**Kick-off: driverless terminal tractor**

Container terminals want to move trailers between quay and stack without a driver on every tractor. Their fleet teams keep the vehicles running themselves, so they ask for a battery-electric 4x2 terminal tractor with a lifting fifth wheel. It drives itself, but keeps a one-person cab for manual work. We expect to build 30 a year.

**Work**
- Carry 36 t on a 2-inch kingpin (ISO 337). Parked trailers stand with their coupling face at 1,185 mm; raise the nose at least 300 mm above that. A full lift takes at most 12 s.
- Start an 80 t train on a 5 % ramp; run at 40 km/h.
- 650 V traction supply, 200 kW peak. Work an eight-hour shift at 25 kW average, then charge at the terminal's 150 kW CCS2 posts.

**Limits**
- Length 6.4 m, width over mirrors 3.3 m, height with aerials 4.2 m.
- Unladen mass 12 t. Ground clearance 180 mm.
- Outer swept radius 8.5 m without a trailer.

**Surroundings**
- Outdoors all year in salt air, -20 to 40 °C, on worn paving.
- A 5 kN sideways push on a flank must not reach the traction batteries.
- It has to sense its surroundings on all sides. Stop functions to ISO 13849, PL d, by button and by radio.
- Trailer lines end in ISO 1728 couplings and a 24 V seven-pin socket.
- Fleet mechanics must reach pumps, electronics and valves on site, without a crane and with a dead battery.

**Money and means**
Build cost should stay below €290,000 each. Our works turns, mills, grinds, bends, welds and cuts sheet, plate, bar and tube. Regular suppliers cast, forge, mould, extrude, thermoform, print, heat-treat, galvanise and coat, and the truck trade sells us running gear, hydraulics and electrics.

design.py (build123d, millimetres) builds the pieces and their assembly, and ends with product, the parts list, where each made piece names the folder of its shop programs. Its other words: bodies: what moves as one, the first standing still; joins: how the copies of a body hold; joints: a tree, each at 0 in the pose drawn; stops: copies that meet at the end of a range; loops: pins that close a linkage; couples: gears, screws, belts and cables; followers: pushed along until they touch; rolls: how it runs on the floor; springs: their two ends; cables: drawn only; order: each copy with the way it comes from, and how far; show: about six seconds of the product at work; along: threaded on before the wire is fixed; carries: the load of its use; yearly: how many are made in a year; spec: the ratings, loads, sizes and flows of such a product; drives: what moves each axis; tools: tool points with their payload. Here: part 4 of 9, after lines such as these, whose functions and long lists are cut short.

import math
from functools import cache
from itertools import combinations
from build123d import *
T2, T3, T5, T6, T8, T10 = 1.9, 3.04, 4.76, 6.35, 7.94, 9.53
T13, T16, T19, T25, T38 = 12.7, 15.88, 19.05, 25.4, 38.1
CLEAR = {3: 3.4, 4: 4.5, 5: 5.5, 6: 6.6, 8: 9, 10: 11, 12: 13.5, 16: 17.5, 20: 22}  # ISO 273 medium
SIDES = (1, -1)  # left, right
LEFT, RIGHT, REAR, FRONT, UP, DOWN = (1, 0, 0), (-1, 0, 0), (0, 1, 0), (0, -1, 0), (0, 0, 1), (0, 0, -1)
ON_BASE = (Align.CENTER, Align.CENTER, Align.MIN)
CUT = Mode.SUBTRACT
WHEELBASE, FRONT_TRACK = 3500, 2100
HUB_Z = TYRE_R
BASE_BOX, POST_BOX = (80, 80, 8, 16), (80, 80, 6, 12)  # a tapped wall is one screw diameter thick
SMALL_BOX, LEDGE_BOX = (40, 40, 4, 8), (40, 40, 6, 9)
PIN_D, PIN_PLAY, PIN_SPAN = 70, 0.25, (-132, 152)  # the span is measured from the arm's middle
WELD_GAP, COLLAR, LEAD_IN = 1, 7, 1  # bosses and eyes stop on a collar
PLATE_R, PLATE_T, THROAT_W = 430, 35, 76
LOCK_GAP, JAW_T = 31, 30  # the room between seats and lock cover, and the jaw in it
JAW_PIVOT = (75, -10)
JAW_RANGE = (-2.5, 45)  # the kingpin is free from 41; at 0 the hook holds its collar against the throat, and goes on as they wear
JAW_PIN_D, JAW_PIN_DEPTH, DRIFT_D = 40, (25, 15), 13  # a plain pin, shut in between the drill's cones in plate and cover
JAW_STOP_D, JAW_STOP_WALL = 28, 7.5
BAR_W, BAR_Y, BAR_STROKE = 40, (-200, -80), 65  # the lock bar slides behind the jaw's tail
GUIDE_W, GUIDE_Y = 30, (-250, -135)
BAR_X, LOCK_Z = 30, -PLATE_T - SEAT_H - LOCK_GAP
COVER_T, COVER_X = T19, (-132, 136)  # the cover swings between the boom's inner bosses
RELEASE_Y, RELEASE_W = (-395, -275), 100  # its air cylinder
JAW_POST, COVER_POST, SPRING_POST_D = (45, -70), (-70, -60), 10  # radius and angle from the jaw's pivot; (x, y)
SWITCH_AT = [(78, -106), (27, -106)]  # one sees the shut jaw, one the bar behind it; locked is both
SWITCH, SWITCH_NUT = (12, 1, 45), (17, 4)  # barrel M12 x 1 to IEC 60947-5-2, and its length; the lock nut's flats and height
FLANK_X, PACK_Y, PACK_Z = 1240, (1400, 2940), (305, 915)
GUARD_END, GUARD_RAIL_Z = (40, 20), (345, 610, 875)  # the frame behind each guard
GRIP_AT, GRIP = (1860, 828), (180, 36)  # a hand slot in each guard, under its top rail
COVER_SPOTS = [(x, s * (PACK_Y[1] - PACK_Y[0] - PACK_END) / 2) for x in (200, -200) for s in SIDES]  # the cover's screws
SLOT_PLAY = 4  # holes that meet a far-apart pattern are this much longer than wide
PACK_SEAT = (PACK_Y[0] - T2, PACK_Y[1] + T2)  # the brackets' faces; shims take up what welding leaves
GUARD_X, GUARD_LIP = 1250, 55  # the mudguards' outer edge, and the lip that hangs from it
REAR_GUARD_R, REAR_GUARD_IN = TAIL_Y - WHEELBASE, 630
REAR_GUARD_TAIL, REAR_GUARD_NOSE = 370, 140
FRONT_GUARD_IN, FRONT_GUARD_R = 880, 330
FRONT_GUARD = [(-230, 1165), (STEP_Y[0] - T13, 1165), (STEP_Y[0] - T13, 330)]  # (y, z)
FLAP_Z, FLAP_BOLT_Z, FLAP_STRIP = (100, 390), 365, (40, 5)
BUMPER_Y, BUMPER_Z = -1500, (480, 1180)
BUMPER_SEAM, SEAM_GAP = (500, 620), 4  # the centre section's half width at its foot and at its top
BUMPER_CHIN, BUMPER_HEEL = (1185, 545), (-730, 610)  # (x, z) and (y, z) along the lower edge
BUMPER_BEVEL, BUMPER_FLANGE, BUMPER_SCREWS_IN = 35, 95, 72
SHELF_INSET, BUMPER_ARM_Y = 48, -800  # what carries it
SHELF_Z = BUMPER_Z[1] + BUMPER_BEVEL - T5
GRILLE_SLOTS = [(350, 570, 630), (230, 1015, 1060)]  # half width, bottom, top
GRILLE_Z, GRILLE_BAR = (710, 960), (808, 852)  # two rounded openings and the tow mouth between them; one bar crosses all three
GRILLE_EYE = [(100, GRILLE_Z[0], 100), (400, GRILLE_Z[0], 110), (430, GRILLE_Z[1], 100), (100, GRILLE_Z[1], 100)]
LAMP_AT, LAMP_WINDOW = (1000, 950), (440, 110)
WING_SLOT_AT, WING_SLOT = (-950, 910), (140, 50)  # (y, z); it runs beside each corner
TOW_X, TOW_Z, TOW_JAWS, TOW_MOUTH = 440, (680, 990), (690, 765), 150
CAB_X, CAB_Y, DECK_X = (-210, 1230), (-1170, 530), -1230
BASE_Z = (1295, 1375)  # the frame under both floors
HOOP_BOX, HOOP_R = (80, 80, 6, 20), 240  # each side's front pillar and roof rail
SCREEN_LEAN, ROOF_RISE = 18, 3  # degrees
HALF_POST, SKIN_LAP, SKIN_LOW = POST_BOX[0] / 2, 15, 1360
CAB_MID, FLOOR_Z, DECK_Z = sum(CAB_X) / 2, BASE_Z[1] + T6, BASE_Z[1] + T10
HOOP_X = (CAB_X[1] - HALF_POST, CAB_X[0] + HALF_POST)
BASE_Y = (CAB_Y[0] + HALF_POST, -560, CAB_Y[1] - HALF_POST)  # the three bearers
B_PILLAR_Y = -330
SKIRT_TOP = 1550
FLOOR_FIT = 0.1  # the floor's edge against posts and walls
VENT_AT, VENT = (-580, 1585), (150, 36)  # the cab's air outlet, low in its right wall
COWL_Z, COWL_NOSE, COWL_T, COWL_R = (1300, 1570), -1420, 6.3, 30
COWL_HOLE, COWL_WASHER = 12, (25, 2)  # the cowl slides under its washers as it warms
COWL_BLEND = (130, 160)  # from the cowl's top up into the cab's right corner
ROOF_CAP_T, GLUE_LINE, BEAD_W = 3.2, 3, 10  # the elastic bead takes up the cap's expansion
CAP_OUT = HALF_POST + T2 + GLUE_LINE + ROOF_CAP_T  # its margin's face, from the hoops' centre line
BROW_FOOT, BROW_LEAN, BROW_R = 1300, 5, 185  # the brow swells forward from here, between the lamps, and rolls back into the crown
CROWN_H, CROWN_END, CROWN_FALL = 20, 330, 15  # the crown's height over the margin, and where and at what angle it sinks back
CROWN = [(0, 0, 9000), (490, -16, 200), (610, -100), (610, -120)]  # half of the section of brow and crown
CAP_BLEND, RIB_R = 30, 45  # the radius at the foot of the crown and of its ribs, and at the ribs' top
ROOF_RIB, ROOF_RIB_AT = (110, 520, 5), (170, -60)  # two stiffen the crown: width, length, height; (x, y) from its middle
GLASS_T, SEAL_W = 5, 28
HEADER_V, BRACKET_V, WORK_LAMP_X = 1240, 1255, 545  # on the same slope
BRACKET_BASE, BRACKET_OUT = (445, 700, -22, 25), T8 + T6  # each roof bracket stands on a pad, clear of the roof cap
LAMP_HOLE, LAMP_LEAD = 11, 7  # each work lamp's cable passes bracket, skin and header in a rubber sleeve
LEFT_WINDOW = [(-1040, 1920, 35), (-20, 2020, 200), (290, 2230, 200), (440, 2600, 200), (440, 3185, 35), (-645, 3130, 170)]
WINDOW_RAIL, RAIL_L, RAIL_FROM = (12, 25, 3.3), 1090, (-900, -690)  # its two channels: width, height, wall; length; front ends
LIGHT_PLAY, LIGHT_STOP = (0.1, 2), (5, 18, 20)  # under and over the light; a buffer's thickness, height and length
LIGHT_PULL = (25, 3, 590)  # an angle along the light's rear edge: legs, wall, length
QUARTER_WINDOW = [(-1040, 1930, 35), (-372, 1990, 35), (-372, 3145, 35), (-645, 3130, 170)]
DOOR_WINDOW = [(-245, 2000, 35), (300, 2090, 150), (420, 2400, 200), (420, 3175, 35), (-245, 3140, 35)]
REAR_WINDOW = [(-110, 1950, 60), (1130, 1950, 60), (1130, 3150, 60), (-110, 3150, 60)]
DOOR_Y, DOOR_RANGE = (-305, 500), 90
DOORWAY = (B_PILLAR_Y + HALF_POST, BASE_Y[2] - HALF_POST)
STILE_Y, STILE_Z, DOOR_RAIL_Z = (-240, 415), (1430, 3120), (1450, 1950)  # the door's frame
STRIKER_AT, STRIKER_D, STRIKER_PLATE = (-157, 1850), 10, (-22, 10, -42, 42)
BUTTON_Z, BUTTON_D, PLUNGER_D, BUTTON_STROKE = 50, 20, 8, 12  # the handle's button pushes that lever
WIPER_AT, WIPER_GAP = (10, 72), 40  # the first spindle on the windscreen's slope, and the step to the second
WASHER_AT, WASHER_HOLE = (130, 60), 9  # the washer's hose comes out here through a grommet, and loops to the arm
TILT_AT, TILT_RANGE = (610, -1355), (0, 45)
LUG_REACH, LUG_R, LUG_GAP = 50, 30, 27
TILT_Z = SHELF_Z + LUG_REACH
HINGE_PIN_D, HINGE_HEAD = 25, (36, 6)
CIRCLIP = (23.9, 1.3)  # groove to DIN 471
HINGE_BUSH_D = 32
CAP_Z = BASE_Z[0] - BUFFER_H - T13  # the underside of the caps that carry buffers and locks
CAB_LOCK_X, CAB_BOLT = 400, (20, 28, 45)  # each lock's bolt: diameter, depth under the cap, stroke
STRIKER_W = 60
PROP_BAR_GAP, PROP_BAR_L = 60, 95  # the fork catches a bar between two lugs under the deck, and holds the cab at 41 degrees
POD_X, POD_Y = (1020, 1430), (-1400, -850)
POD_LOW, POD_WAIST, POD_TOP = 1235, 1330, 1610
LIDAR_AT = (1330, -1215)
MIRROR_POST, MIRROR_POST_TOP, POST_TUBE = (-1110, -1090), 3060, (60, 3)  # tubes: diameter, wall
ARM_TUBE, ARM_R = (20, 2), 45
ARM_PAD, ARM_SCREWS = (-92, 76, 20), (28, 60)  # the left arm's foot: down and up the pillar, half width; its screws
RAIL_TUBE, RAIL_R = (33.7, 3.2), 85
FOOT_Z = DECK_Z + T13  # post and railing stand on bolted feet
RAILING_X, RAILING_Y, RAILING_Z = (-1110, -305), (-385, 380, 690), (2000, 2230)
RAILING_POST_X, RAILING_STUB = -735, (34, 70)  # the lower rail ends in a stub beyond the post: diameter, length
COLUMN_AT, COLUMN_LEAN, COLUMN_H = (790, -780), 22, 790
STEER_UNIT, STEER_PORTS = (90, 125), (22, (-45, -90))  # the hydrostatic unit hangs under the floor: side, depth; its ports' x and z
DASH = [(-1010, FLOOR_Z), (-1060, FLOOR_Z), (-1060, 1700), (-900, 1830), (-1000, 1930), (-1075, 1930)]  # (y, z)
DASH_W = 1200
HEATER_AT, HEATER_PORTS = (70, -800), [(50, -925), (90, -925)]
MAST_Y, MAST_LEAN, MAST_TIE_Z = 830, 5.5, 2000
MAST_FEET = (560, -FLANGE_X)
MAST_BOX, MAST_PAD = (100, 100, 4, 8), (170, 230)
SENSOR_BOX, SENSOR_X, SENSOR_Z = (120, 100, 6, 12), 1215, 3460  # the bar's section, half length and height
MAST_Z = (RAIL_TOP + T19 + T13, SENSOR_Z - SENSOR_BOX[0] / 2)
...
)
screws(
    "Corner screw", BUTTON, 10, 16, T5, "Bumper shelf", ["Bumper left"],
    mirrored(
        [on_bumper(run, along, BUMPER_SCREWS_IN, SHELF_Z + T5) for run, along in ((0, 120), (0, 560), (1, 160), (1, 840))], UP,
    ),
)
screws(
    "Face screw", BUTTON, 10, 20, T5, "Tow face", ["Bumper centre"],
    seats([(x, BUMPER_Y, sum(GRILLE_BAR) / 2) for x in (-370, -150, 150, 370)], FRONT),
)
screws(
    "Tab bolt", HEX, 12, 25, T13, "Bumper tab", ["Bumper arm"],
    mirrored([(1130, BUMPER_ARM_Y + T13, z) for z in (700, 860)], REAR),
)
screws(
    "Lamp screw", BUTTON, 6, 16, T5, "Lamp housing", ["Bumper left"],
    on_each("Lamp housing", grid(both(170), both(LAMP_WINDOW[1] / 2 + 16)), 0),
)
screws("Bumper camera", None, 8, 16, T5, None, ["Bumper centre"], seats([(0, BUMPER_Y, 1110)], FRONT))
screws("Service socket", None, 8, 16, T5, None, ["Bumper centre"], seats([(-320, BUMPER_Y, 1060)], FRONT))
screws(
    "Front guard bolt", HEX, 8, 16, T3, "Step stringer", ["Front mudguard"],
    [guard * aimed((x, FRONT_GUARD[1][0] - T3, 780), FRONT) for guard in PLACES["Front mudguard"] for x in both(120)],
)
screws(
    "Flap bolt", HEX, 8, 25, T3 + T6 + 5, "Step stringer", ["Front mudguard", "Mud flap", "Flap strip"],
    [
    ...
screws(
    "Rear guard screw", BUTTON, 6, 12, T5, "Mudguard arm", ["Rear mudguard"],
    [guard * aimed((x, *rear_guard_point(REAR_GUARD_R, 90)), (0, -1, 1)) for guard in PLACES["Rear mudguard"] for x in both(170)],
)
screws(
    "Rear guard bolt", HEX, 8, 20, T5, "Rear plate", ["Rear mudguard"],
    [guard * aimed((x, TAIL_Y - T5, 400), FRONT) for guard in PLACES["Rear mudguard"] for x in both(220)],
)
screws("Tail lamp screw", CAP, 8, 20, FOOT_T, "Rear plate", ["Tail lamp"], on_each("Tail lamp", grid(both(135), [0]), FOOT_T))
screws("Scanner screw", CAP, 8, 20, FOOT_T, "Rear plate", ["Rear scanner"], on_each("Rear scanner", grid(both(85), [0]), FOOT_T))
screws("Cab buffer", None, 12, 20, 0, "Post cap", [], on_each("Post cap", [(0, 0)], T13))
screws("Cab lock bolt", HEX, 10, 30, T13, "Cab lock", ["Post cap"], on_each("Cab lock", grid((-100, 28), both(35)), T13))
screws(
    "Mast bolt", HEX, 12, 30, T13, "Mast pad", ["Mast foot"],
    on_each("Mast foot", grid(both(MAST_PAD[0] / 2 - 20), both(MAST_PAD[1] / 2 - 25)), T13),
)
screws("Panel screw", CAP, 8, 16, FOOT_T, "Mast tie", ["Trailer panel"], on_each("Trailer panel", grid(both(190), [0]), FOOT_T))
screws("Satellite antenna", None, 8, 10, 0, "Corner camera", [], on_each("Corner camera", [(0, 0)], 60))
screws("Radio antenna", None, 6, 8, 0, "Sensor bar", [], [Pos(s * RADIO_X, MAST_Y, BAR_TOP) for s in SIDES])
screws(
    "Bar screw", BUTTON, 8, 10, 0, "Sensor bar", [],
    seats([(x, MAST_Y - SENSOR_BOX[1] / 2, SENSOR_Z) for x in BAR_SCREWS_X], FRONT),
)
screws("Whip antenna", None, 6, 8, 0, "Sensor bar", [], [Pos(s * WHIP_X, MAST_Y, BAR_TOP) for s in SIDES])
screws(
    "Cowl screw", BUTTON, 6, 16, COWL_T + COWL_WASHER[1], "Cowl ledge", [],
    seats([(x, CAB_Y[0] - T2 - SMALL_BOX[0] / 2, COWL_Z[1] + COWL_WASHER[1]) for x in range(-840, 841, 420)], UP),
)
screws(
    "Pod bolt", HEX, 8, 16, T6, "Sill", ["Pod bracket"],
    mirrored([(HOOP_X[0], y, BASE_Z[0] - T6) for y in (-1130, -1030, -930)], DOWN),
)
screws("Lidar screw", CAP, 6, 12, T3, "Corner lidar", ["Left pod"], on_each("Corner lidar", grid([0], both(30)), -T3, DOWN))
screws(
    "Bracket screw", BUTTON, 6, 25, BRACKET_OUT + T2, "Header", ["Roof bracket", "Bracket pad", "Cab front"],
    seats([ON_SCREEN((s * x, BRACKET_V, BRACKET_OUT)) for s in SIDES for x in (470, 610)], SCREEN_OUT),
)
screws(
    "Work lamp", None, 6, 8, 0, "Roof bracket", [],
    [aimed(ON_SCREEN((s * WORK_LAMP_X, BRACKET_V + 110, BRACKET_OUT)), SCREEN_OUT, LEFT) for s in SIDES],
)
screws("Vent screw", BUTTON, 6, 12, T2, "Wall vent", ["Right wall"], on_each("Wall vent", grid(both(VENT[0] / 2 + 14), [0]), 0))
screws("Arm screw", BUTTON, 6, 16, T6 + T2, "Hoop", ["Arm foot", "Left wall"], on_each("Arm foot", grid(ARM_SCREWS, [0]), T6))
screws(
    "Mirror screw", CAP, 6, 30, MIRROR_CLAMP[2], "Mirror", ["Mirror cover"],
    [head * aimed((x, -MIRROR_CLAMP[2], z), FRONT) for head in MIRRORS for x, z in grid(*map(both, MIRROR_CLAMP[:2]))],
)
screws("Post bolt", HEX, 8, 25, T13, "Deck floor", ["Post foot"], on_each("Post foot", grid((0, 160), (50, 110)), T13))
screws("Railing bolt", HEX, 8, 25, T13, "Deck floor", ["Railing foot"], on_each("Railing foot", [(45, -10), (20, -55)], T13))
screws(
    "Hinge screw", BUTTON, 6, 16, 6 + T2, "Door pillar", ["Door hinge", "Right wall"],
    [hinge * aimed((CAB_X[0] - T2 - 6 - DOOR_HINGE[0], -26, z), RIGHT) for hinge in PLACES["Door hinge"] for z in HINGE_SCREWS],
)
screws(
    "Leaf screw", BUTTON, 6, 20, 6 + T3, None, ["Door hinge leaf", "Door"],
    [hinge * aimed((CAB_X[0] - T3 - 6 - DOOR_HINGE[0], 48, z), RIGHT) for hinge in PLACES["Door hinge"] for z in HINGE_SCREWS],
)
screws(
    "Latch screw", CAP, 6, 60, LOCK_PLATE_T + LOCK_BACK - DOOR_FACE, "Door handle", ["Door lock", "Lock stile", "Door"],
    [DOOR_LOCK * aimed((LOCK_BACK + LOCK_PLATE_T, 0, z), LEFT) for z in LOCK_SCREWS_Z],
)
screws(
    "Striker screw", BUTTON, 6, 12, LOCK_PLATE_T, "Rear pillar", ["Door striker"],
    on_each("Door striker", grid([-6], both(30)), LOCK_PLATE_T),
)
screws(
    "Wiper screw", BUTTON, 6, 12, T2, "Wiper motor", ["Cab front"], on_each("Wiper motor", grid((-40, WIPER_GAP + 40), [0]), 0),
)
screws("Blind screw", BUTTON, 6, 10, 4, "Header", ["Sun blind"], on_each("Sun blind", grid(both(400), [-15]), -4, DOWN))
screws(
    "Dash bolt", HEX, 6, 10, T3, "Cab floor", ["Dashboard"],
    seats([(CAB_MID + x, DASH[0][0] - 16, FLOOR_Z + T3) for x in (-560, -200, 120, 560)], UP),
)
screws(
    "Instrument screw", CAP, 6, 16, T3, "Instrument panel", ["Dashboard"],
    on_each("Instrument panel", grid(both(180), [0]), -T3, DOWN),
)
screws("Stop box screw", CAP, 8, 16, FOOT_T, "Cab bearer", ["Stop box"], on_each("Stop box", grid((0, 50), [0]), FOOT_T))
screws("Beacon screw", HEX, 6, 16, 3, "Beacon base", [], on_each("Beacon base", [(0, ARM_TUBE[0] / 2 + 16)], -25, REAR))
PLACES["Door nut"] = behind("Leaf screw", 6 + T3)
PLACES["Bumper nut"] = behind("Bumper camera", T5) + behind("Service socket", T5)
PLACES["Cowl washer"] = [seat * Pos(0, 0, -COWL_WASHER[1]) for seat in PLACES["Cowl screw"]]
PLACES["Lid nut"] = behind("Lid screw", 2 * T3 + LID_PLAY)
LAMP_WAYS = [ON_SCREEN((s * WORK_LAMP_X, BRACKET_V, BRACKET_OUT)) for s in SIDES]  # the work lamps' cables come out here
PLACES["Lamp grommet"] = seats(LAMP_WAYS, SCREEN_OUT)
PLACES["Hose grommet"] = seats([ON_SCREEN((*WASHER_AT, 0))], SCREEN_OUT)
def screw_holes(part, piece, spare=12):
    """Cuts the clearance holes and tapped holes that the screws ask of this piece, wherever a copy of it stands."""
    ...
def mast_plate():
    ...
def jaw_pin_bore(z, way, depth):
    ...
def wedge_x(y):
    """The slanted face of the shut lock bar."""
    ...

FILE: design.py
def make_lock_cover():
    mouth, (x0, x1) = THROAT_W / 2 + 2, COVER_X
    with BuildPart() as part:
        shape = outline([
            (-40, RELEASE_Y[0] + 30, 15), (100, RELEASE_Y[0] + 30, 15), (x1, -110, 40), (x1, 132, 30), (mouth, 132, 10),
            (mouth, -mouth, mouth - 2), (-mouth, -mouth, mouth - 2), (-mouth, 90, 10), (x0, 90, 20), (x0, -70, 40),
        ])
        with BuildSketch(mode=Mode.PRIVATE) as post_way:
            arc = CenterArc(JAW_PIVOT, JAW_POST[0], JAW_POST[1] - JAW_RANGE[0], JAW_RANGE[0] - JAW_RANGE[1], mode=Mode.PRIVATE)
            SlotArc(arc, SPRING_POST_D + 4)
        slab(Plane.XY, COVER_T, shape, discs(SWITCH_AT, SWITCH[0]), post_way.sketch)
        jaw_pin_bore(COVER_T, DOWN, JAW_PIN_DEPTH[1])
        screw_holes(part, "Lock cover")
    return part.part


def make_jaw_stop():
    with BuildPart() as part:
        slab(Plane.XY, LOCK_GAP, tube_section(JAW_STOP_D, JAW_STOP_WALL))
    return part.part


def make_lock_guide():
    with BuildPart() as part:
        slab(Plane.XY, GUIDE_Y[1] - GUIDE_Y[0], oblong(*both(-GUIDE_W / 2), *both(-LOCK_GAP / 2)))
        screw_holes(part, "Lock guide")
    return part.part


def make_lock_bar():
    half, length = BAR_W / 2, BAR_Y[1] - BAR_Y[0]
    with BuildPart() as part:
        wedge = [(half, GUIDE_Y[1] - BAR_Y[0]), (wedge_x(BAR_Y[1]) - BAR_X, length)]
        slab(end_plane(JAW_T / 2), JAW_T, outline([(-half, 0), (half, 0), *wedge, (-half, length)]))
        bored([((0, 0, 0), UP, 12, 24), ((0, 0, 0), UP, 10.2, 30.3)])
    return part.part


# ================================================================ front axle
def make_spring_plate():
    with BuildPart() as part:
        slab(Plane.XY, T19, oblong(-78, 78, -102, 102, 20))
        screw_holes(part, "Spring plate")
    return part.part


# ================================================================ bumper, guards, mudguards
def bevelled_top(a, b, start_cut, end_cut):
    """The bevel and the flange above a bumper face's top edge, cut back at each end for the mitres."""
    way = (b - a).normalized()
    inward = Vector(UP).cross(way)
    at = lambda p, cut, depth: p + way * cut * depth + inward * depth + (0, 0, BUMPER_BEVEL)
    rows = [(at(a, start_cut, depth), at(b, -end_cut, depth)) for depth in (BUMPER_BEVEL, BUMPER_FLANGE)]
    return [[a, b, *rows[0][::-1]], [*rows[0], *rows[1][::-1]]]


def grille():
    with BuildSketch() as openings:
        add([outline([(s * x, z, r) for x, z, r in GRILLE_EYE]) for s in SIDES])
        add(oblong(*both(-TOW_MOUTH / 2), *GRILLE_Z, 20))
        add(oblong(*both(-BUMPER_SEAM[0]), *GRILLE_BAR), mode=CUT)
        add([long_hole((0, (z0 + z1) / 2), 2 * x, z1 - z0) for x, z0, z1 in GRILLE_SLOTS])
    return openings.sketch.faces()


def make_bumper_centre():
    low, top = ([Vector(s * x, BUMPER_Y, z) for s in (-1, 1)] for x, z in zip(BUMPER_SEAM, BUMPER_Z))
    with BuildPart() as part:
        folded([[*low, *top[::-1]], *bevelled_top(*top, 0.25, 0.25)], T5, 8)
        slab(end_plane(BUMPER_Y + T5), T5, [*grille(), *discs([(14, 1110), (-302, 1060)], 9)], mode=CUT)
        screw_holes(part, "Bumper centre")
    return part.part


def lamp_window(gap=0):
    return oblong(*both(gap - LAMP_WINDOW[0] / 2), *both(gap - LAMP_WINDOW[1] / 2), 30 - gap)


@cache
def make_bumper_left():
    heel = on(WING_FACE, None, *BUMPER_HEEL)
    with BuildPart() as part:
        faces = [[SEAM[1], SEAM[0], CORNER_LOW, CORNER_TOP], [CORNER_TOP, CORNER_LOW, heel, TAIL_TOP]]
        folded(faces + bevelled_top(SEAM[1], CORNER_TOP, 0.25, 0.8) + bevelled_top(CORNER_TOP, TAIL_TOP, 0.8, 0), T5, 8)
        slab(Plane(LAMPS[0]).offset(-T5 - 1), T5 + 2, lamp_window(), mode=CUT)
        wing = WING_FACE.shift_origin(on(WING_FACE, None, *WING_SLOT_AT))
        slab(wing.offset(-T5 - 1), 2 * T5 + 2, long_hole((0, 0), *WING_SLOT), mode=CUT)
        screw_holes(part, "Bumper left")
    return part.part


def make_bumper_right():
    with BuildPart() as part:
        add(make_bumper_left())
        mirror(about=Plane.YZ, mode=Mode.REPLACE)
    return part.part


def make_bumper_tab():
    edge = [(on(WING_FACE.offset(-T5 - 0.1), None, BUMPER_ARM_Y - T13, z).X, z) for z in (660, 900)]
    with BuildPart() as part:
        slab(end_plane(0), T13, outline([(1100, 660, 15), *edge, (1100, 900, 15)]))
        screw_holes(part, "Bumper tab")
    return part.part


def pod_corner(z):
    return on(POD_FRONT, on(POD_SIDE, None, 0, z).X, None, z)


@cache
def make_left_pod():
    waist, top, tail = pod_corner(POD_WAIST), pod_corner(POD_TOP), Vector(POD_X[1], POD_Y[1], POD_WAIST)
    top_rear, tip = on(POD_SIDE, None, LIDAR_AT[1] + 75, POD_TOP), Vector(POD_X[0], POD_Y[0], POD_WAIST)
    front = [
        tip, waist, top, *(on(POD_FRONT, x, None, z) for x, z in ((1275, POD_TOP), (1195, 1445), (POD_X[0], POD_WAIST + 25))),
    ]
    under = Plane(
        tip, waist - tip,
        POD_FRONT.z_dir
        + (0, 0, -0.9) - (waist - tip).normalized() * (POD_FRONT.z_dir + (0, 0, -0.9)).dot((waist - tip).normalized()),
    )
    inner = CAB_X[1] + 45
    with BuildPart() as part:  # carries and guards the corner lidar; its stripes are left off
        folded([front, [waist, tail, top_rear, top],
                [tip, waist, on(under, 1290, None, POD_LOW), on(under, POD_X[0] + 30, None, 1275)],
                [waist, tail, on(POD_CHIN, None, POD_Y[1] - 60, POD_LOW), on(POD_CHIN, None, waist.Y + 95, POD_LOW)],
                [top, top_rear, Vector(inner, top_rear.Y, POD_TOP), Vector(inner, top.Y + 4, POD_TOP)]], T3, 5)
        screw_holes(part, "Left pod")
        bored([((*LIDAR_AT, POD_TOP + 1), DOWN, 18, 6)])
    return part.part


def make_right_pod():
    with BuildPart() as part:
        add(make_left_pod())
        mirror(about=Plane.YZ, mode=Mode.REPLACE)
    return part.part


def make_pod_bracket():
    edge = on(POD_CHIN.offset(-T3 - 0.1), None, 0, BASE_Z[0] - T6).X
    with BuildPart() as part:
        slab(Plane.XY, T6, outline([(HOOP_X[0] - 25, -1160, 10), (edge, -1230), (edge, -900), (HOOP_X[0] - 25, -900, 10)]))
        screw_holes(part, "Pod bracket")
    return part.part

def make_front_mudguard():
    half = (GUARD_X - FRONT_GUARD_IN) / 2
    with BuildPart() as part:
        folded(strip(FRONT_GUARD, -half, half), T3, FRONT_GUARD_R - T3)
        screw_holes(part, "Front mudguard")
    return part.part


def make_front_lip():
    (y0, top), (y1, _), (_, low) = FRONT_GUARD
    band = lambda inset: [(y0, top - inset), (y1 - inset, top - inset, FRONT_GUARD_R - inset), (y1 - inset, low)]
    with BuildPart() as part:
        slab(side_plane(0), T3, outline(band(T3) + band(GUARD_LIP)[::-1]))
    return part.part


def make_mud_flap():
    with BuildPart() as part:
        slab(end_plane(0), T6, oblong(-175, 175, *FLAP_Z, 15))
        screw_holes(part, "Mud flap")
    return part.part


def make_flap_strip():
    with BuildPart() as part:
        slab(Plane.XY, 320, oblong(*both(-FLAP_STRIP[0] / 2), *both(-FLAP_STRIP[1] / 2)))
        screw_holes(part, "Flap strip")
    return part.part


def rear_guard_line(radius):
    return [
        rear_guard_point(radius, REAR_GUARD_NOSE), (WHEELBASE + radius, HUB_Z + radius * tan(67.5)),
        (WHEELBASE + radius, REAR_GUARD_TAIL),
    ]


def make_rear_mudguard():
    half = (GUARD_X - REAR_GUARD_IN) / 2
    with BuildPart() as part:
        folded(strip(rear_guard_line(REAR_GUARD_R), -half, half), T5, REAR_GUARD_R - T5)
        screw_holes(part, "Rear mudguard")
    return part.part


def make_rear_lip():
    band = lambda radius: [(*p, radius * (k == 1)) for k, p in enumerate(rear_guard_line(radius))]
    with BuildPart() as part:
        slab(side_plane(0), T5, outline(band(REAR_GUARD_R - T5) + band(REAR_GUARD_R - GUARD_LIP)[::-1]))
    return part.part


def make_pack_guard():
    with BuildPart() as part:  # its stripes are left off
        slab(
            side_plane(0), T6, oblong(PACK_SEAT[0] - T13, PACK_SEAT[1] + T13, PACK_Z[0] - T10, PACK_Z[1], 12),
            [long_hole(GRIP_AT, *GRIP)],
        )
    return part.part


def make_guard_end():
    with BuildPart() as part:
        slab(
            Plane.XY, GUARD_RAIL_Z[-1] - GUARD_RAIL_Z[0] + SMALL_BOX[0], oblong(*both(-GUARD_END[0] / 2), *both(-GUARD_END[1] / 2)),
        )
        screw_holes(part, "Guard end")
    return part.part


def make_guard_rail():
    with BuildPart() as part:  # carries a blow from the side past the pack, into its two brackets
        slab(Plane.XY, PACK_SEAT[1] - PACK_SEAT[0] - 2 * GUARD_END[1], box_section(*SMALL_BOX))
    return part.part


def make_skid_plate():
    with BuildPart() as part:  # guards the pack against twistlocks on the quay
        slab(Plane.XY, T10, oblong(*both(2 - PACK_SIZE[0] / 2), *both(-PACK_SIZE[1] / 2 - T10), 10))
        screw_holes(part, "Skid plate")
    return part.part


def make_pack_cover():
    slots = [Pos(*spot) * Rot(0, 0, 90) * long_hole((0, 0), CLEAR[8] + SLOT_PLAY, CLEAR[8]) for spot in COVER_SPOTS]
    with BuildPart() as part:
        slab(Plane.XY, T3, oblong(*both(-PACK_SIZE[0] / 2), *both(1 - PACK_SIZE[1] / 2), 5), slots)
    return part.part


# ================================================================ cab
def make_sill():
    with BuildPart() as part:
        slab(Plane.XY, CAB_Y[1] - CAB_Y[0], box_section(*BASE_BOX))
        screw_holes(part, "Sill")
    return part.part


def lamp_ways(piece):
    ways = [Plane(PLACES[piece][0].inverse() * aimed(at, -SCREEN_OUT)) for at in LAMP_WAYS]
    bored([(way.origin - way.z_dir, way.z_dir, LAMP_HOLE, 100) for way in ways])


def bearer(part, name, length, section=BASE_BOX):
    slab(Plane.XY, length, box_section(*section))
    screw_holes(part, name)
    bored([((-HALF_POST - 1, 0, length / 2 + 100), LEFT, 6.6, 12)])  # vent


def make_cab_bearer():
    with BuildPart() as part:
        bearer(part, "Cab bearer", HOOP_X[0] - HOOP_X[1] - 2 * HALF_POST)
    return part.part


def make_deck_bearer():
    with BuildPart() as part:
        bearer(part, "Deck bearer", CAB_X[0] - DECK_X - 2 * HALF_POST)
    return part.part


def make_header():
    with BuildPart() as part:
        bearer(part, "Header", HOOP_X[0] - HOOP_X[1] - 2 * HALF_POST, POST_BOX)
        lamp_ways("Header")
    return part.part


def make_hoop():
    with BuildPart() as part:  # front pillar and roof rail in one
        bent(HOOP, HOOP_R, box_section(*HOOP_BOX), LEFT)
        screw_holes(part, "Hoop")
    return part.part


def pillar(y):
    mitred(box_section(*HOOP_BOX), roof_z(y, -HALF_POST) - BASE_Z[1], 0, ROOF_RISE)
    bored([((0, -HALF_POST - 1, 60), REAR, 6.6, 8)])  # vent


def make_rear_pillar():
    with BuildPart() as part:
        pillar(BASE_Y[2])
        screw_holes(part, "Rear pillar")
    return part.part


def make_door_pillar():
    with BuildPart() as part:
        pillar(B_PILLAR_Y)
        screw_holes(part, "Door pillar")
    return part.part


def make_cab_floor():
    post, unit = HALF_POST + FLOOR_FIT, STEER_UNIT[0] / 2 + 3
    posts, edges = (grid(xs, BASE_Y[::2]) + [(min(xs), B_PILLAR_Y)] for xs in (HOOP_X, CAB_X))
    with BuildPart() as part:  # lies on sills and bearers from wall to wall, and is welded tight all round
        slab(
            Plane.XY, T6, oblong(CAB_X[0] + FLOOR_FIT, CAB_X[1] - FLOOR_FIT, CAB_Y[0] + 12, CAB_Y[1] - 12),
            [oblong(x - post, x + post, y - post, y + post, HOOP_BOX[3] + FLOOR_FIT) for x, y in posts],
            [oblong(x - 3, x + 3, y - post, y + post) for x, y in edges],  # the tips beside the posts are blunt
            [oblong(CAB_X[0], CAB_X[0] + BASE_BOX[3] + SMALL_BOX[0] - FLOOR_FIT, B_PILLAR_Y, BASE_Y[2])],  # the threshold
            discs([FLOOR_PORT], FLOOR_HOLE),
            # the feet of column, heater and pedals are bedded in sealant over their holes
            [Pos(*COLUMN_AT) * oblong(-unit, unit, -unit, unit, 10)], discs(HEATER_PORTS, 22),
            discs([tuple(PLACES["Pedals"][0].position)[:2]], 30),
        )
        screw_holes(part, "Cab floor", spare=4)
    return part.part


def make_deck_floor():
    with BuildPart() as part:
        slab(
            Plane.XY, T10, oblong(DECK_X + 12, CAB_X[0] - 5, CAB_Y[0] + 12, CAB_Y[1] - 12),
            [oblong(x - 8, x + 8, y - 50, y + 50, 7) for x in range(-950, -300, 150) for y in (-150, 50, 250)],
        )
        screw_holes(part, "Deck floor", spare=4)
    return part.part


def opening(window, by=SEAL_W):
    """A window's outline, moved inward."""
    return outline(window).outer_wire().offset_2d(-by)


SKIN_X = (HOOP_X[1] - SKIN_LAP, HOOP_X[0] + SKIN_LAP)
SKIN_SEAM = tuple(ON_SCREEN((0, HEADER_V + 32, 0)))[1:]


def make_cab_front():
    foot, kink, _, _ = hoop_line(HALF_POST + T2)
    with BuildPart() as part:
        folded(strip([(foot[0], SKIN_LOW), kink, SKIN_SEAM], *SKIN_X), T2, HOOP_R + HALF_POST)
        slab(
            SCREEN_PLANE.offset(-5), 10,
            [Face(opening(WINDSCREEN)), *discs([(WIPER_AT[0] + x, WIPER_AT[1]) for x in (0, WIPER_GAP)], 26)], mode=CUT,
        )
        slab(SCREEN_PLANE.offset(-5), 10, discs([WASHER_AT], WASHER_HOLE), mode=CUT)
        screw_holes(part, "Cab front")
        lamp_ways("Cab front")
    return part.part


def make_cab_roof():
    _, _, crown, end = hoop_line(HALF_POST + T2)
    with BuildPart() as part:
        folded(strip([SKIN_SEAM, crown, end], *SKIN_X), T2, HOOP_R + HALF_POST)
    return part.part


def wall_outline(rear, low):
    foot, kink, crown, _ = hoop_line(SKIN_LAP)
    return outline([
        (foot[0], low), (rear, low), (rear, roof_z(rear, SKIN_LAP)), (*crown, HOOP_R + SKIN_LAP), (*kink, HOOP_R + SKIN_LAP),
    ])


def make_left_wall():
    with BuildPart() as part:
        slab(side_plane(0), T2, wall_outline(BASE_Y[2] + SKIN_LAP, BASE_Z[0] + 10), [Face(opening(LEFT_WINDOW))])
        screw_holes(part, "Left wall")
    return part.part


def make_right_wall():
    with BuildPart() as part:
        slab(
            side_plane(0), T2, wall_outline(B_PILLAR_Y + 5, BASE_Z[1] + 1),
            [Face(opening(QUARTER_WINDOW)), long_hole(VENT_AT, *VENT)],
        )
        screw_holes(part, "Right wall")
    return part.part


def make_rear_wall():
    with BuildPart() as part:
        slab(end_plane(0), T2, oblong(*SKIN_X, SKIN_LOW - 4, roof_z(CAB_Y[1], HALF_POST - 2), 10), [Face(opening(REAR_WINDOW))])
    return part.part


def make_skirt():
    with BuildPart() as part:
        slab(side_plane(0), T2, oblong(*CAB_Y, BASE_Z[0] + 10, SKIRT_TOP - 10, 5))
    return part.part


def make_skirt_rail():
    with BuildPart() as part:
        slab(Plane.XY, CAB_Y[1] - CAB_Y[0], box_section(*SMALL_BOX))
    return part.part


def make_deck_front():
    with BuildPart() as part:
        (wide, high), top = COWL_BLEND, COWL_Z[1] - 2
        blend = [(SKIN_X[0], top + high), (CAB_X[0], top + high), (CAB_X[0] - 25, top, wide), (DECK_X, top)]
        slab(end_plane(0), T2, outline([(DECK_X, SKIN_LOW), (SKIN_X[0], SKIN_LOW), *blend]))
    return part.part


def make_apron():
    with BuildPart() as part:  # closes the gap above the bumper
        slab(
            end_plane(0), T3, oblong(-1140, 1140, SHELF_Z + 12, BASE_Z[0]),
            [oblong(x - 20, x + 20, BASE_Z[0] - 55, BASE_Z[0]) for x in both(TILT_AT[0])],
        )
    return part.part


def make_cowl_ledge():
    with BuildPart() as part:
        slab(Plane.XY, 1800, box_section(*LEDGE_BOX))
        screw_holes(part, "Cowl ledge")
    return part.part


def cowl_body(inset):
    """The nose: a sloping top, an upright face, and a swept corner with a leaning cheek on each side."""
    high = COWL_Z[1] - COWL_Z[0]
    planes = [
        ((0, 0, high), UP), ((0, 0, -60), DOWN), ((0, -1080, 0), (0, 1, 0.1)), ((0, COWL_NOSE, 0), (0, -1, 0.12)),
        ((0, -1245, high), (0, -1, 1.05)),
    ]
    for s in SIDES:
        planes += [
            ((s * CAB_X[1], 0, 0), (s, 0, 0.06)), ((s * 660, COWL_NOSE, 0), (s * 0.24, -1, 0.1)),
            ((s * 700, COWL_NOSE, 30), (s * 0.2, -1, 0.42)),
        ]
    return pebble(planes, COWL_R, inset)


def make_cowl():
    with BuildPart() as part:
        add(cowl_body(0))
        add(cowl_body(COWL_T), mode=CUT)
        block(-1400, 1400, COWL_NOSE - 50, CAB_Y[0] - T2 - 1, 0, 400, mode=Mode.INTERSECT)
        bored([(seat.position - (0, 0, COWL_Z[0]), DOWN, COWL_HOLE, COWL_T + 4) for seat in PLACES["Cowl screw"]])
    return part.part


def under_roof(out):
    """The cab's side outline, this far outside the hoops' centre line and run on past its back."""
    _, kink, crown, _ = hoop_line(out)
    back = CAB_Y[1] + 200
    return outline([kink, (back, kink[1]), (back, roof_z(back, out)), (*crown, HOOP_R + out)])


def crown_line():
    """The corners of the cap's middle line: out of the cab's front, over the brow, and down into the roof again."""
    top = ROOF_PLANE.offset(GLUE_LINE + ROOF_CAP_T + CROWN_H)
    foot, rise = ON_SCREEN((0, BROW_FOOT, GLUE_LINE + ROOF_CAP_T)), Vector(0, -sin(BROW_LEAN), cos(BROW_LEAN))
    brow = foot + rise * (top.origin - foot).dot(top.z_dir) / rise.dot(top.z_dir)
    end = on(top, CAB_MID, CROWN_END, None)
    return [foot - rise * 40, brow, end, end + Vector(0, *polar(140, -CROWN_FALL))]


@cache
def cap_body(inset):
    """The roof cap, solid, as it lies on its tool; inset shrinks it evenly."""
    (x, y), (rib_w, rib_l, rib_h) = ROOF_RIB_AT, ROOF_RIB
    rib = [((0, 0, rib_h), UP), ((0, 0, -3 * RIB_R), DOWN)]
    rib += [(at, at) for s in SIDES for at in ((s * rib_w / 2, 0, 0), (0, s * rib_l / 2, 0))]
    top = ROOF_PLANE.offset(GLUE_LINE + ROOF_CAP_T + CROWN_H).location
    section = outline([*CROWN, *[(-p[0], *p[1:]) for p in CROWN[:0:-1]]])
    with BuildPart() as body:
        slab(side_plane(CAB_X[0]), CAB_X[1] - CAB_X[0], under_roof(CAP_OUT - inset))
        bent(crown_line(), BROW_R, Face(section.outer_wire().offset_2d(-inset)) if inset else section, RIGHT)
        fillet(body.edges(Select.NEW), CAP_BLEND + inset)
        add([top * Pos(s * x, y) * pebble(rib, RIB_R, inset) for s in SIDES])
        fillet(body.edges(Select.NEW), CAP_BLEND + inset)
    return body.part.transform_shape(CAP_PLANE.forward_transform)


def make_roof_cap():
    with BuildPart() as part:  # sun shield, with the brow over the windscreen
        add(cap_body(0))
        add(cap_body(ROOF_CAP_T), mode=CUT)
        block(*[x - CAB_MID for x in SKIN_X], -BROW_R, CAP_L, 0, 2 * BROW_R, mode=Mode.INTERSECT)  # trimmed
    return part.part


def make_roof_bead():
    half = (SKIN_X[1] - SKIN_X[0]) / 2
    with BuildPart() as part:  # runs round the cap's rim
        slab(side_plane(SKIN_X[0]), 2 * half, under_roof(HALF_POST + T2 + GLUE_LINE), [under_roof(HALF_POST + T2)])
        slab(CAP_PLANE, 2 * BROW_R, oblong(-half, half, -BROW_R, CAP_L), mode=Mode.INTERSECT)
        slab(CAP_PLANE.offset(BEAD_W), 2 * BROW_R, oblong(*both(BEAD_W - half), -BROW_R, CAP_L - BEAD_W), mode=CUT)
    return part.part


def make_hinge_arm():
    with BuildPart() as part:
        with BuildSketch(side_plane(0)):
            Polygon(
                (TILT_AT[1] + 10, TILT_Z - LUG_R + 2), (CAB_Y[0] + 70, BASE_Z[0] - 40), (CAB_Y[0] + 70, BASE_Z[0]),
                (CAB_Y[0], BASE_Z[0]), (CAB_Y[0], SKIN_LOW - 8), (TILT_AT[1] - 10, TILT_Z + LUG_R - 2), align=None,
            )
            with Locations((TILT_AT[1], TILT_Z)):
                Circle(LUG_R + 4)
                Circle(HINGE_BUSH_D / 2, mode=CUT)
        extrude(amount=T25)
    return part.part


def make_prop_bar():
    with BuildPart() as part:
        Cylinder(HINGE_PIN_D / 2, PROP_BAR_L, align=ON_BASE)
    return part.part


def make_cab_striker():
    y, bolt = STRIKER_W / 2, CAP_Z - CAB_BOLT[1]
    with BuildPart() as part:
        shape = outline([(-y, BASE_Z[0]), (-y, bolt - 35, y - 2), (y, bolt - 35, y - 2), (y, BASE_Z[0])])
        slab(side_plane(0), T13, shape, discs([(0, bolt)], CAB_BOLT[0] + 2))
    return part.part


HINGE_GRIP = LUG_GAP + 2 * T13 + 0.5
HINGE_SHANK_R = (HINGE_PIN_D - PIN_PLAY) / 2
HINGE_PIN = [
    (0, -HINGE_GRIP - 7), (HINGE_SHANK_R - LEAD_IN, -HINGE_GRIP - 7), (HINGE_SHANK_R, -HINGE_GRIP - 7 + LEAD_IN),
    (HINGE_SHANK_R, 0), (HINGE_HEAD[0] / 2, 0), (HINGE_HEAD[0] / 2, HINGE_HEAD[1]), (0, HINGE_HEAD[1]),
]


def make_hinge_pin():
    with BuildPart() as part:
        turned(HINGE_PIN)
        slab(level(-HINGE_GRIP - CIRCLIP[1]), CIRCLIP[1], tube_section(CIRCLIP[0] + 10, 5), mode=CUT)
    return part.part


def make_door():
    y0, y1 = DOOR_Y
    with BuildPart() as part:
        slab(
            side_plane(0), T3, outline([(y0, DECK_Z + 8), (y1, DECK_Z + 8), (y1, roof_z(y1, -5)), (y0, roof_z(y0, -5))], 20),
            [Face(opening(DOOR_WINDOW))], discs([(STILE_Y[1], STRIKER_AT[1] + BUTTON_Z)], PLUNGER_D + 3),
        )
        screw_holes(part, "Door")
    return part.part


def make_lock_stile():
    with BuildPart() as part:
        add(make_door_stile())
        bored([((-SMALL_BOX[0], 0, STRIKER_AT[1] + BUTTON_Z - STILE_Z[0]), LEFT, PLUNGER_D + 3, 2 * SMALL_BOX[0])])
        screw_holes(part, "Lock stile")
    return part.part


def make_door_stile():
    with BuildPart() as part:
        slab(Plane.XY, STILE_Z[1] - STILE_Z[0], box_section(*SMALL_BOX))
    return part.part


def make_door_rail():
    with BuildPart() as part:
        slab(Plane.XY, STILE_Y[1] - STILE_Y[0] - SMALL_BOX[0], box_section(*SMALL_BOX))
    return part.part


def make_threshold():
    with BuildPart() as part:  # keeps the deck's water out of the cab
        slab(Plane.XY, DOORWAY[1] - DOORWAY[0], box_section(*SMALL_BOX))
    return part.part


# Each pane lies on a black adhesive bead; it lies outside the wall, which is below the sketch for the right side and the rear
PANES = {
    "Windscreen": (WINDSCREEN, 1), "Left pane": (LEFT_WINDOW, 1), "Quarter pane": (QUARTER_WINDOW, -1),
    "Door pane": (DOOR_WINDOW, -1), "Rear pane": (REAR_WINDOW, -1),
}


def make_seal(name):
    window, out = PANES[name]
    with BuildPart() as part:  # the adhesive bead that bonds a pane, as pressed flat
        slab(level(min(0, out * T3)), T3, outline(window), [Face(opening(window))])
    return part.part


def rail_section():
    w, h, wall = WINDOW_RAIL
    half = [(w / 2, 0), (w / 2, h), (w / 2 - wall, h), (w / 2 - wall, wall)]
    return half + [(-x, y) for x, y in half[::-1]]


def make_window_rail():
    with BuildPart() as part:
        slab(Plane.XY, RAIL_L, outline(rail_section()))
    return part.part


def make_window_buffer():
    thick, high, length = LIGHT_STOP
    with BuildPart() as part:  # one lies in each end of the lower rail
        slab(Plane.XY, length, oblong(*both(-thick / 2), *both(-high / 2)))
    return part.part


def make_window_pull():
    leg, wall, length = LIGHT_PULL
    with BuildPart() as part:
        slab(Plane.XY, length, outline([(0, 0), (leg, 0), (leg, wall), (wall, wall), (wall, leg), (0, leg)]))
    return part.part


def make_dashboard():
    with BuildPart() as part:
        folded(
            [
                facet[::-1]
                for facet in strip([(DASH[0][0], FLOOR_Z + T3), (DASH[1][0], FLOOR_Z + T3), *DASH[2:]], *both(-DASH_W / 2))
            ],
            T3, 5,
        )
        slab(Plane(Pos(-CAB_MID, 0, 0) * DASH_FACE.location).offset(-5), 10, discs([(80, 0), (-230, 0)], 22.3), mode=CUT)
        bored([((FLOOR_PORT[0] - CAB_MID, DASH[1][0] + 5, 1490), FRONT, 70, 12)])  # cable way
        screw_holes(part, "Dashboard")
    return part.part


# ================================================================ mirrors, railing, mast, cabinet
def make_roof_bracket():
    x0, x1, y0, y1 = BRACKET_BASE
    tongue = [(WORK_LAMP_X + s * x, y, r) for s in SIDES for x, y, r in ((30, y1, 10), (20, 135, 15))[::s]]
    with BuildPart() as part:
        slab(Plane.XY, T6, outline([(x0, y0, 8), (x1, y0, 8), (x1, y1, 8), *tongue, (x0, y1, 8)]))
        screw_holes(part, "Roof bracket", spare=2)
        lamp_ways("Roof bracket")
    return part.part


def make_bracket_pad():
    with BuildPart() as part:
        slab(Plane.XY, T8, oblong(*BRACKET_BASE, 8))
        screw_holes(part, "Bracket pad")
        lamp_ways("Bracket pad")
    return part.part


def make_left_mirror_arm():
    with BuildPart() as part:
        bent(LEFT_ARM, ARM_R, tube_section(*ARM_TUBE))
    return part.part

def make_right_mirror_arm():
    with BuildPart() as part:
        bent(RIGHT_ARM, ARM_R, tube_section(*ARM_TUBE))
    return part.part


def make_beacon_stalk():
    with BuildPart() as part:
        bent(BEACON_STALK, ARM_R, tube_section(*ARM_TUBE))
    return part.part


def make_arm_foot():
    with BuildPart() as part:
        slab(Plane.XY, T6, oblong(*ARM_PAD[:2], *both(-ARM_PAD[2]), 12))
        screw_holes(part, "Arm foot")
    return part.part


def make_mirror_post():
    with BuildPart() as part:
        slab(Plane.XY, MIRROR_POST_TOP - FOOT_Z, tube_section(*POST_TUBE))
    return part.part


def make_post_foot():
    with BuildPart() as part:
        slab(Plane.XY, T13, oblong(-45, 190, -45, 130, 15))
        screw_holes(part, "Post foot")
    return part.part


def make_post_gusset():
    with BuildPart() as part:
        slab(end_plane(0), T6, outline([(0, 0), (150, 0), (150, 150), (30, 260, 200), (12, 480), (0, 480)]))
    return part.part


def make_arm_gusset():
    with BuildPart() as part:
        slab(end_plane(0), T13, outline([(0, 0), (-100, 0), (-100, -25, 10), (-35, -75, 20), (0, -75)]))
    return part.part


def make_railing():
    with BuildPart() as part:
        bent(RAILING, RAIL_R, tube_section(*RAIL_TUBE))
    return part.part


def make_railing_post():
    with BuildPart() as part:
        slab(Plane.XY, RAILING_Z[1] - RAIL_TUBE[0] / 2 - FOOT_Z, tube_section(*RAIL_TUBE))
    return part.part


def make_railing_stub():
    with BuildPart() as part:
        peg((0, 0, 0), UP, *RAILING_STUB)
    return part.part


def make_railing_foot():
    with BuildPart() as part:
        slab(Plane.XY, T13, oblong(-30, 65, -75, 30, 12), discs([(0, 0)], 14))
        screw_holes(part, "Railing foot")
    return part.part


def make_mast_foot():
    with BuildPart() as part:
        slab(Plane.XY, T13, mast_plate(), discs([(0, 0)], 40))
        screw_holes(part, "Mast foot")
    return part.part


def make_mast_post():
    with BuildPart() as part:
        slab(Plane.XY, MAST_Z[1] - MAST_Z[0], box_section(*MAST_BOX))
        bored([((-MAST_BOX[0] / 2 - 1, 0, TRUNK_IN_Z - MAST_Z[0]), LEFT, 24.5, 8)])  # the sensor cable goes in here
    return part.part


def make_mast_haunch():
    with BuildPart() as part:
        slab(end_plane(0), T3, outline(HAUNCH + [(-x, z, r) for x, z, r in HAUNCH[::-1]]))
    return part.part


def make_mast_leg():
    with BuildPart() as part:
        mitred(box_section(*MAST_BOX), (MAST_Z[1] - MAST_Z[0]) / cos(MAST_LEAN), -MAST_LEAN, -MAST_LEAN)
    return part.part


def make_mast_tie():
    with BuildPart() as part:
        mitred(
            box_section(*BASE_BOX), MAST_FEET[0] + leg_x(MAST_TIE_Z) - MAST_BOX[0] / 2 * (1 + 1 / cos(MAST_LEAN)), MAST_LEAN, 0,
        )
        screw_holes(part, "Mast tie")
        bored([((-HALF_POST - 1, 0, 100), LEFT, 12.5, 12)])  # vent
    return part.part


def make_sensor_bar():
    ways = [(x, 0, BAR_LOW, 24.5) for x in (*MAST_HEADS, TRUNK_X)] + [(TOP_LEAD_X, 0, z, 9) for z in (BAR_LOW, BAR_TOP)]
    ways += [way for port, lane, x, z in BAR_LEADS for way in ((port, lane, BAR_LOW, 9), (x, lane, z, 9))]
    with BuildPart() as part:
        slab(Plane.XY, 2 * SENSOR_X, box_section(*SENSOR_BOX))
        screw_holes(part, "Sensor bar")
        to_bar = Plane(PLACES["Sensor bar"][0]).to_local_coords
        bored([(to_bar(Vector(x, MAST_Y + y, z - 8)), LEFT, d, 16) for x, y, z, d in ways])  # cable ways and a vent
    return part.part


def make_bar_cap():
    with BuildPart() as part:
        slab(Plane.XY, T3, oblong(*both(2 - SENSOR_BOX[0] / 2), *both(2 - SENSOR_BOX[1] / 2), 6))
    return part.part


def make_cabinet():
    x, y, h = CABINET[0] / 2, CABINET[1] / 2, CABINET[2]
    rim = [Vector(*p, 0) for p in ((-x, -y), (-x, y), (x, y), (x, -y))]

    def wall(a, b):
        gap, top = (b - a).normalized() * (T3 + 0.5), Vector(0, 0, h - LID_GAP)
        return [a, b, b - gap + (0, 0, 1), b - gap + top, a + gap + top, a + gap + (0, 0, 1)]

    with BuildPart() as part:  # its corners are welded shut after folding and are drawn open
        folded([rim, *map(wall, rim, rim[1:] + rim[:1])], T3, 4)
        screw_holes(part, "Cabinet", spare=2)
        nuts = [Plane(PLACES["Cabinet"][0].inverse() * nut) for nut in PLACES["Lid nut"]]
        bored([(nut.origin + nut.z_dir, -nut.z_dir, CLINCH_D, T3 + 2) for nut in nuts])
        ports = [Plane(PLACES["Cabinet"][0].inverse() * grommet) for grommet in PLACES["Grommet"]]
        bored([(port.origin + port.z_dir, -port.z_dir, 30, 6) for port in ports])
    return part.part


def make_cabinet_lid():
    y = CABINET[1] / 2 + LID_PLAY + T3
    with BuildPart() as part:
        folded(strip([(-y, -42), (-y, T3), (y, T3), (y, -42)], *both(-CABINET[0] / 2)), T3, 4)
        screw_holes(part, "Cabinet lid")
    return part.part


def make_lid_gasket():
    x, y = CABINET[0] / 2, CABINET[1] / 2 - 1
    with BuildPart() as part:
        slab(Plane.XY, T3, oblong(-x, x, -y, y, 3), [oblong(GASKET_W - x, x - GASKET_W, GASKET_W - y, y - GASKET_W, 3)])
    return part.part


def make_relay_board():
    with BuildPart() as part:
        slab(
            Plane.XY, BOARD[2], oblong(*both(-BOARD[0] / 2), *both(-BOARD[1] / 2)),
            discs(grid(both(BOARD_HOLES[0] / 2), both(BOARD_HOLES[1] / 2)), 3.2),
        )
    return part.part


# ================================================================ standard parts
HEX_SIZES = {  # flats, head, nut
    3: (5.5, 2, 2.4), 6: (10, 4, 5.2), 8: (13, 5.3, 6.8), 10: (16, 6.4, 8.4), 12: (18, 7.5, 10.8), 16: (24, 10, 14.8),
    20: (30, 12.5, 18), 30: (46, 18.7, 30),
}
ROUND_HEADS = {  # d, height, key
    (CAP, 3): (5.5, 3, 2.5), (CAP, 5): (8.5, 5, 4), (CAP, 6): (10, 6, 5), (CAP, 8): (13, 8, 6), (BUTTON, 6): (10.5, 3.3, 4),
    (BUTTON, 8): (14, 4.4, 5), (BUTTON, 10): (17.5, 5.5, 6),
}


def hexagon(flats, z0, z1, mode=Mode.ADD):
    with BuildSketch(level(z0)) as sketch:
        RegularPolygon(flats / 2, 6, major_radius=False)
    extrude(sketch.sketch, amount=z1 - z0, mode=mode)


@cache
def make_screw(standard, d, length):
    with BuildPart() as part:
        peg((0, 0, 0), DOWN, d, length)
        if standard == HEX:
            hexagon(HEX_SIZES[d][0], 0, HEX_SIZES[d][1])
        else:
            head, high, key = ROUND_HEADS[standard, d]
            crown = [(head / 2, high)] if standard == CAP else [
                (head / 2, 0.2 * high), (0.42 * head, 0.6 * high), (0.6 * key, high),
            ]
            turned([(0, 0), (head / 2, 0), *crown, (0, high)])
            hexagon(key, 0.45 * high, high, mode=CUT)
    return part.part


def make_nut(d, high):
    with BuildPart() as part:
        hexagon(HEX_SIZES[d][0], 0, high)
        Cylinder(d / 2, 60, mode=CUT)
    return part.part


def make_lock_nut(d):
    flats, _, high = HEX_SIZES[d]
    with BuildPart() as part:
        hexagon(flats, 0, high)
        turned([(0, high), (0.47 * flats, high), (0.4 * flats, high + 0.3 * d), (0, high + 0.3 * d)])
        Cylinder(d / 2, 60, mode=CUT)
    return part.part


def make_lid_nut():
    with BuildPart() as part:
        turned([(3, -0.9), (CLINCH_D / 2, -0.9), (CLINCH_D / 2, 0), (5.5, 0), (5.5, 4), (3, 4)])
    return part.part


def make_grease_nipple():
    with BuildPart() as part:
        hexagon(7, 0, 3)
        turned([(0, 3), (2.4, 3), (2.4, 5.5), (3.25, 7), (2, 9.5), (0, 9.5)])
        stud("Grease nipple")
    return part.part
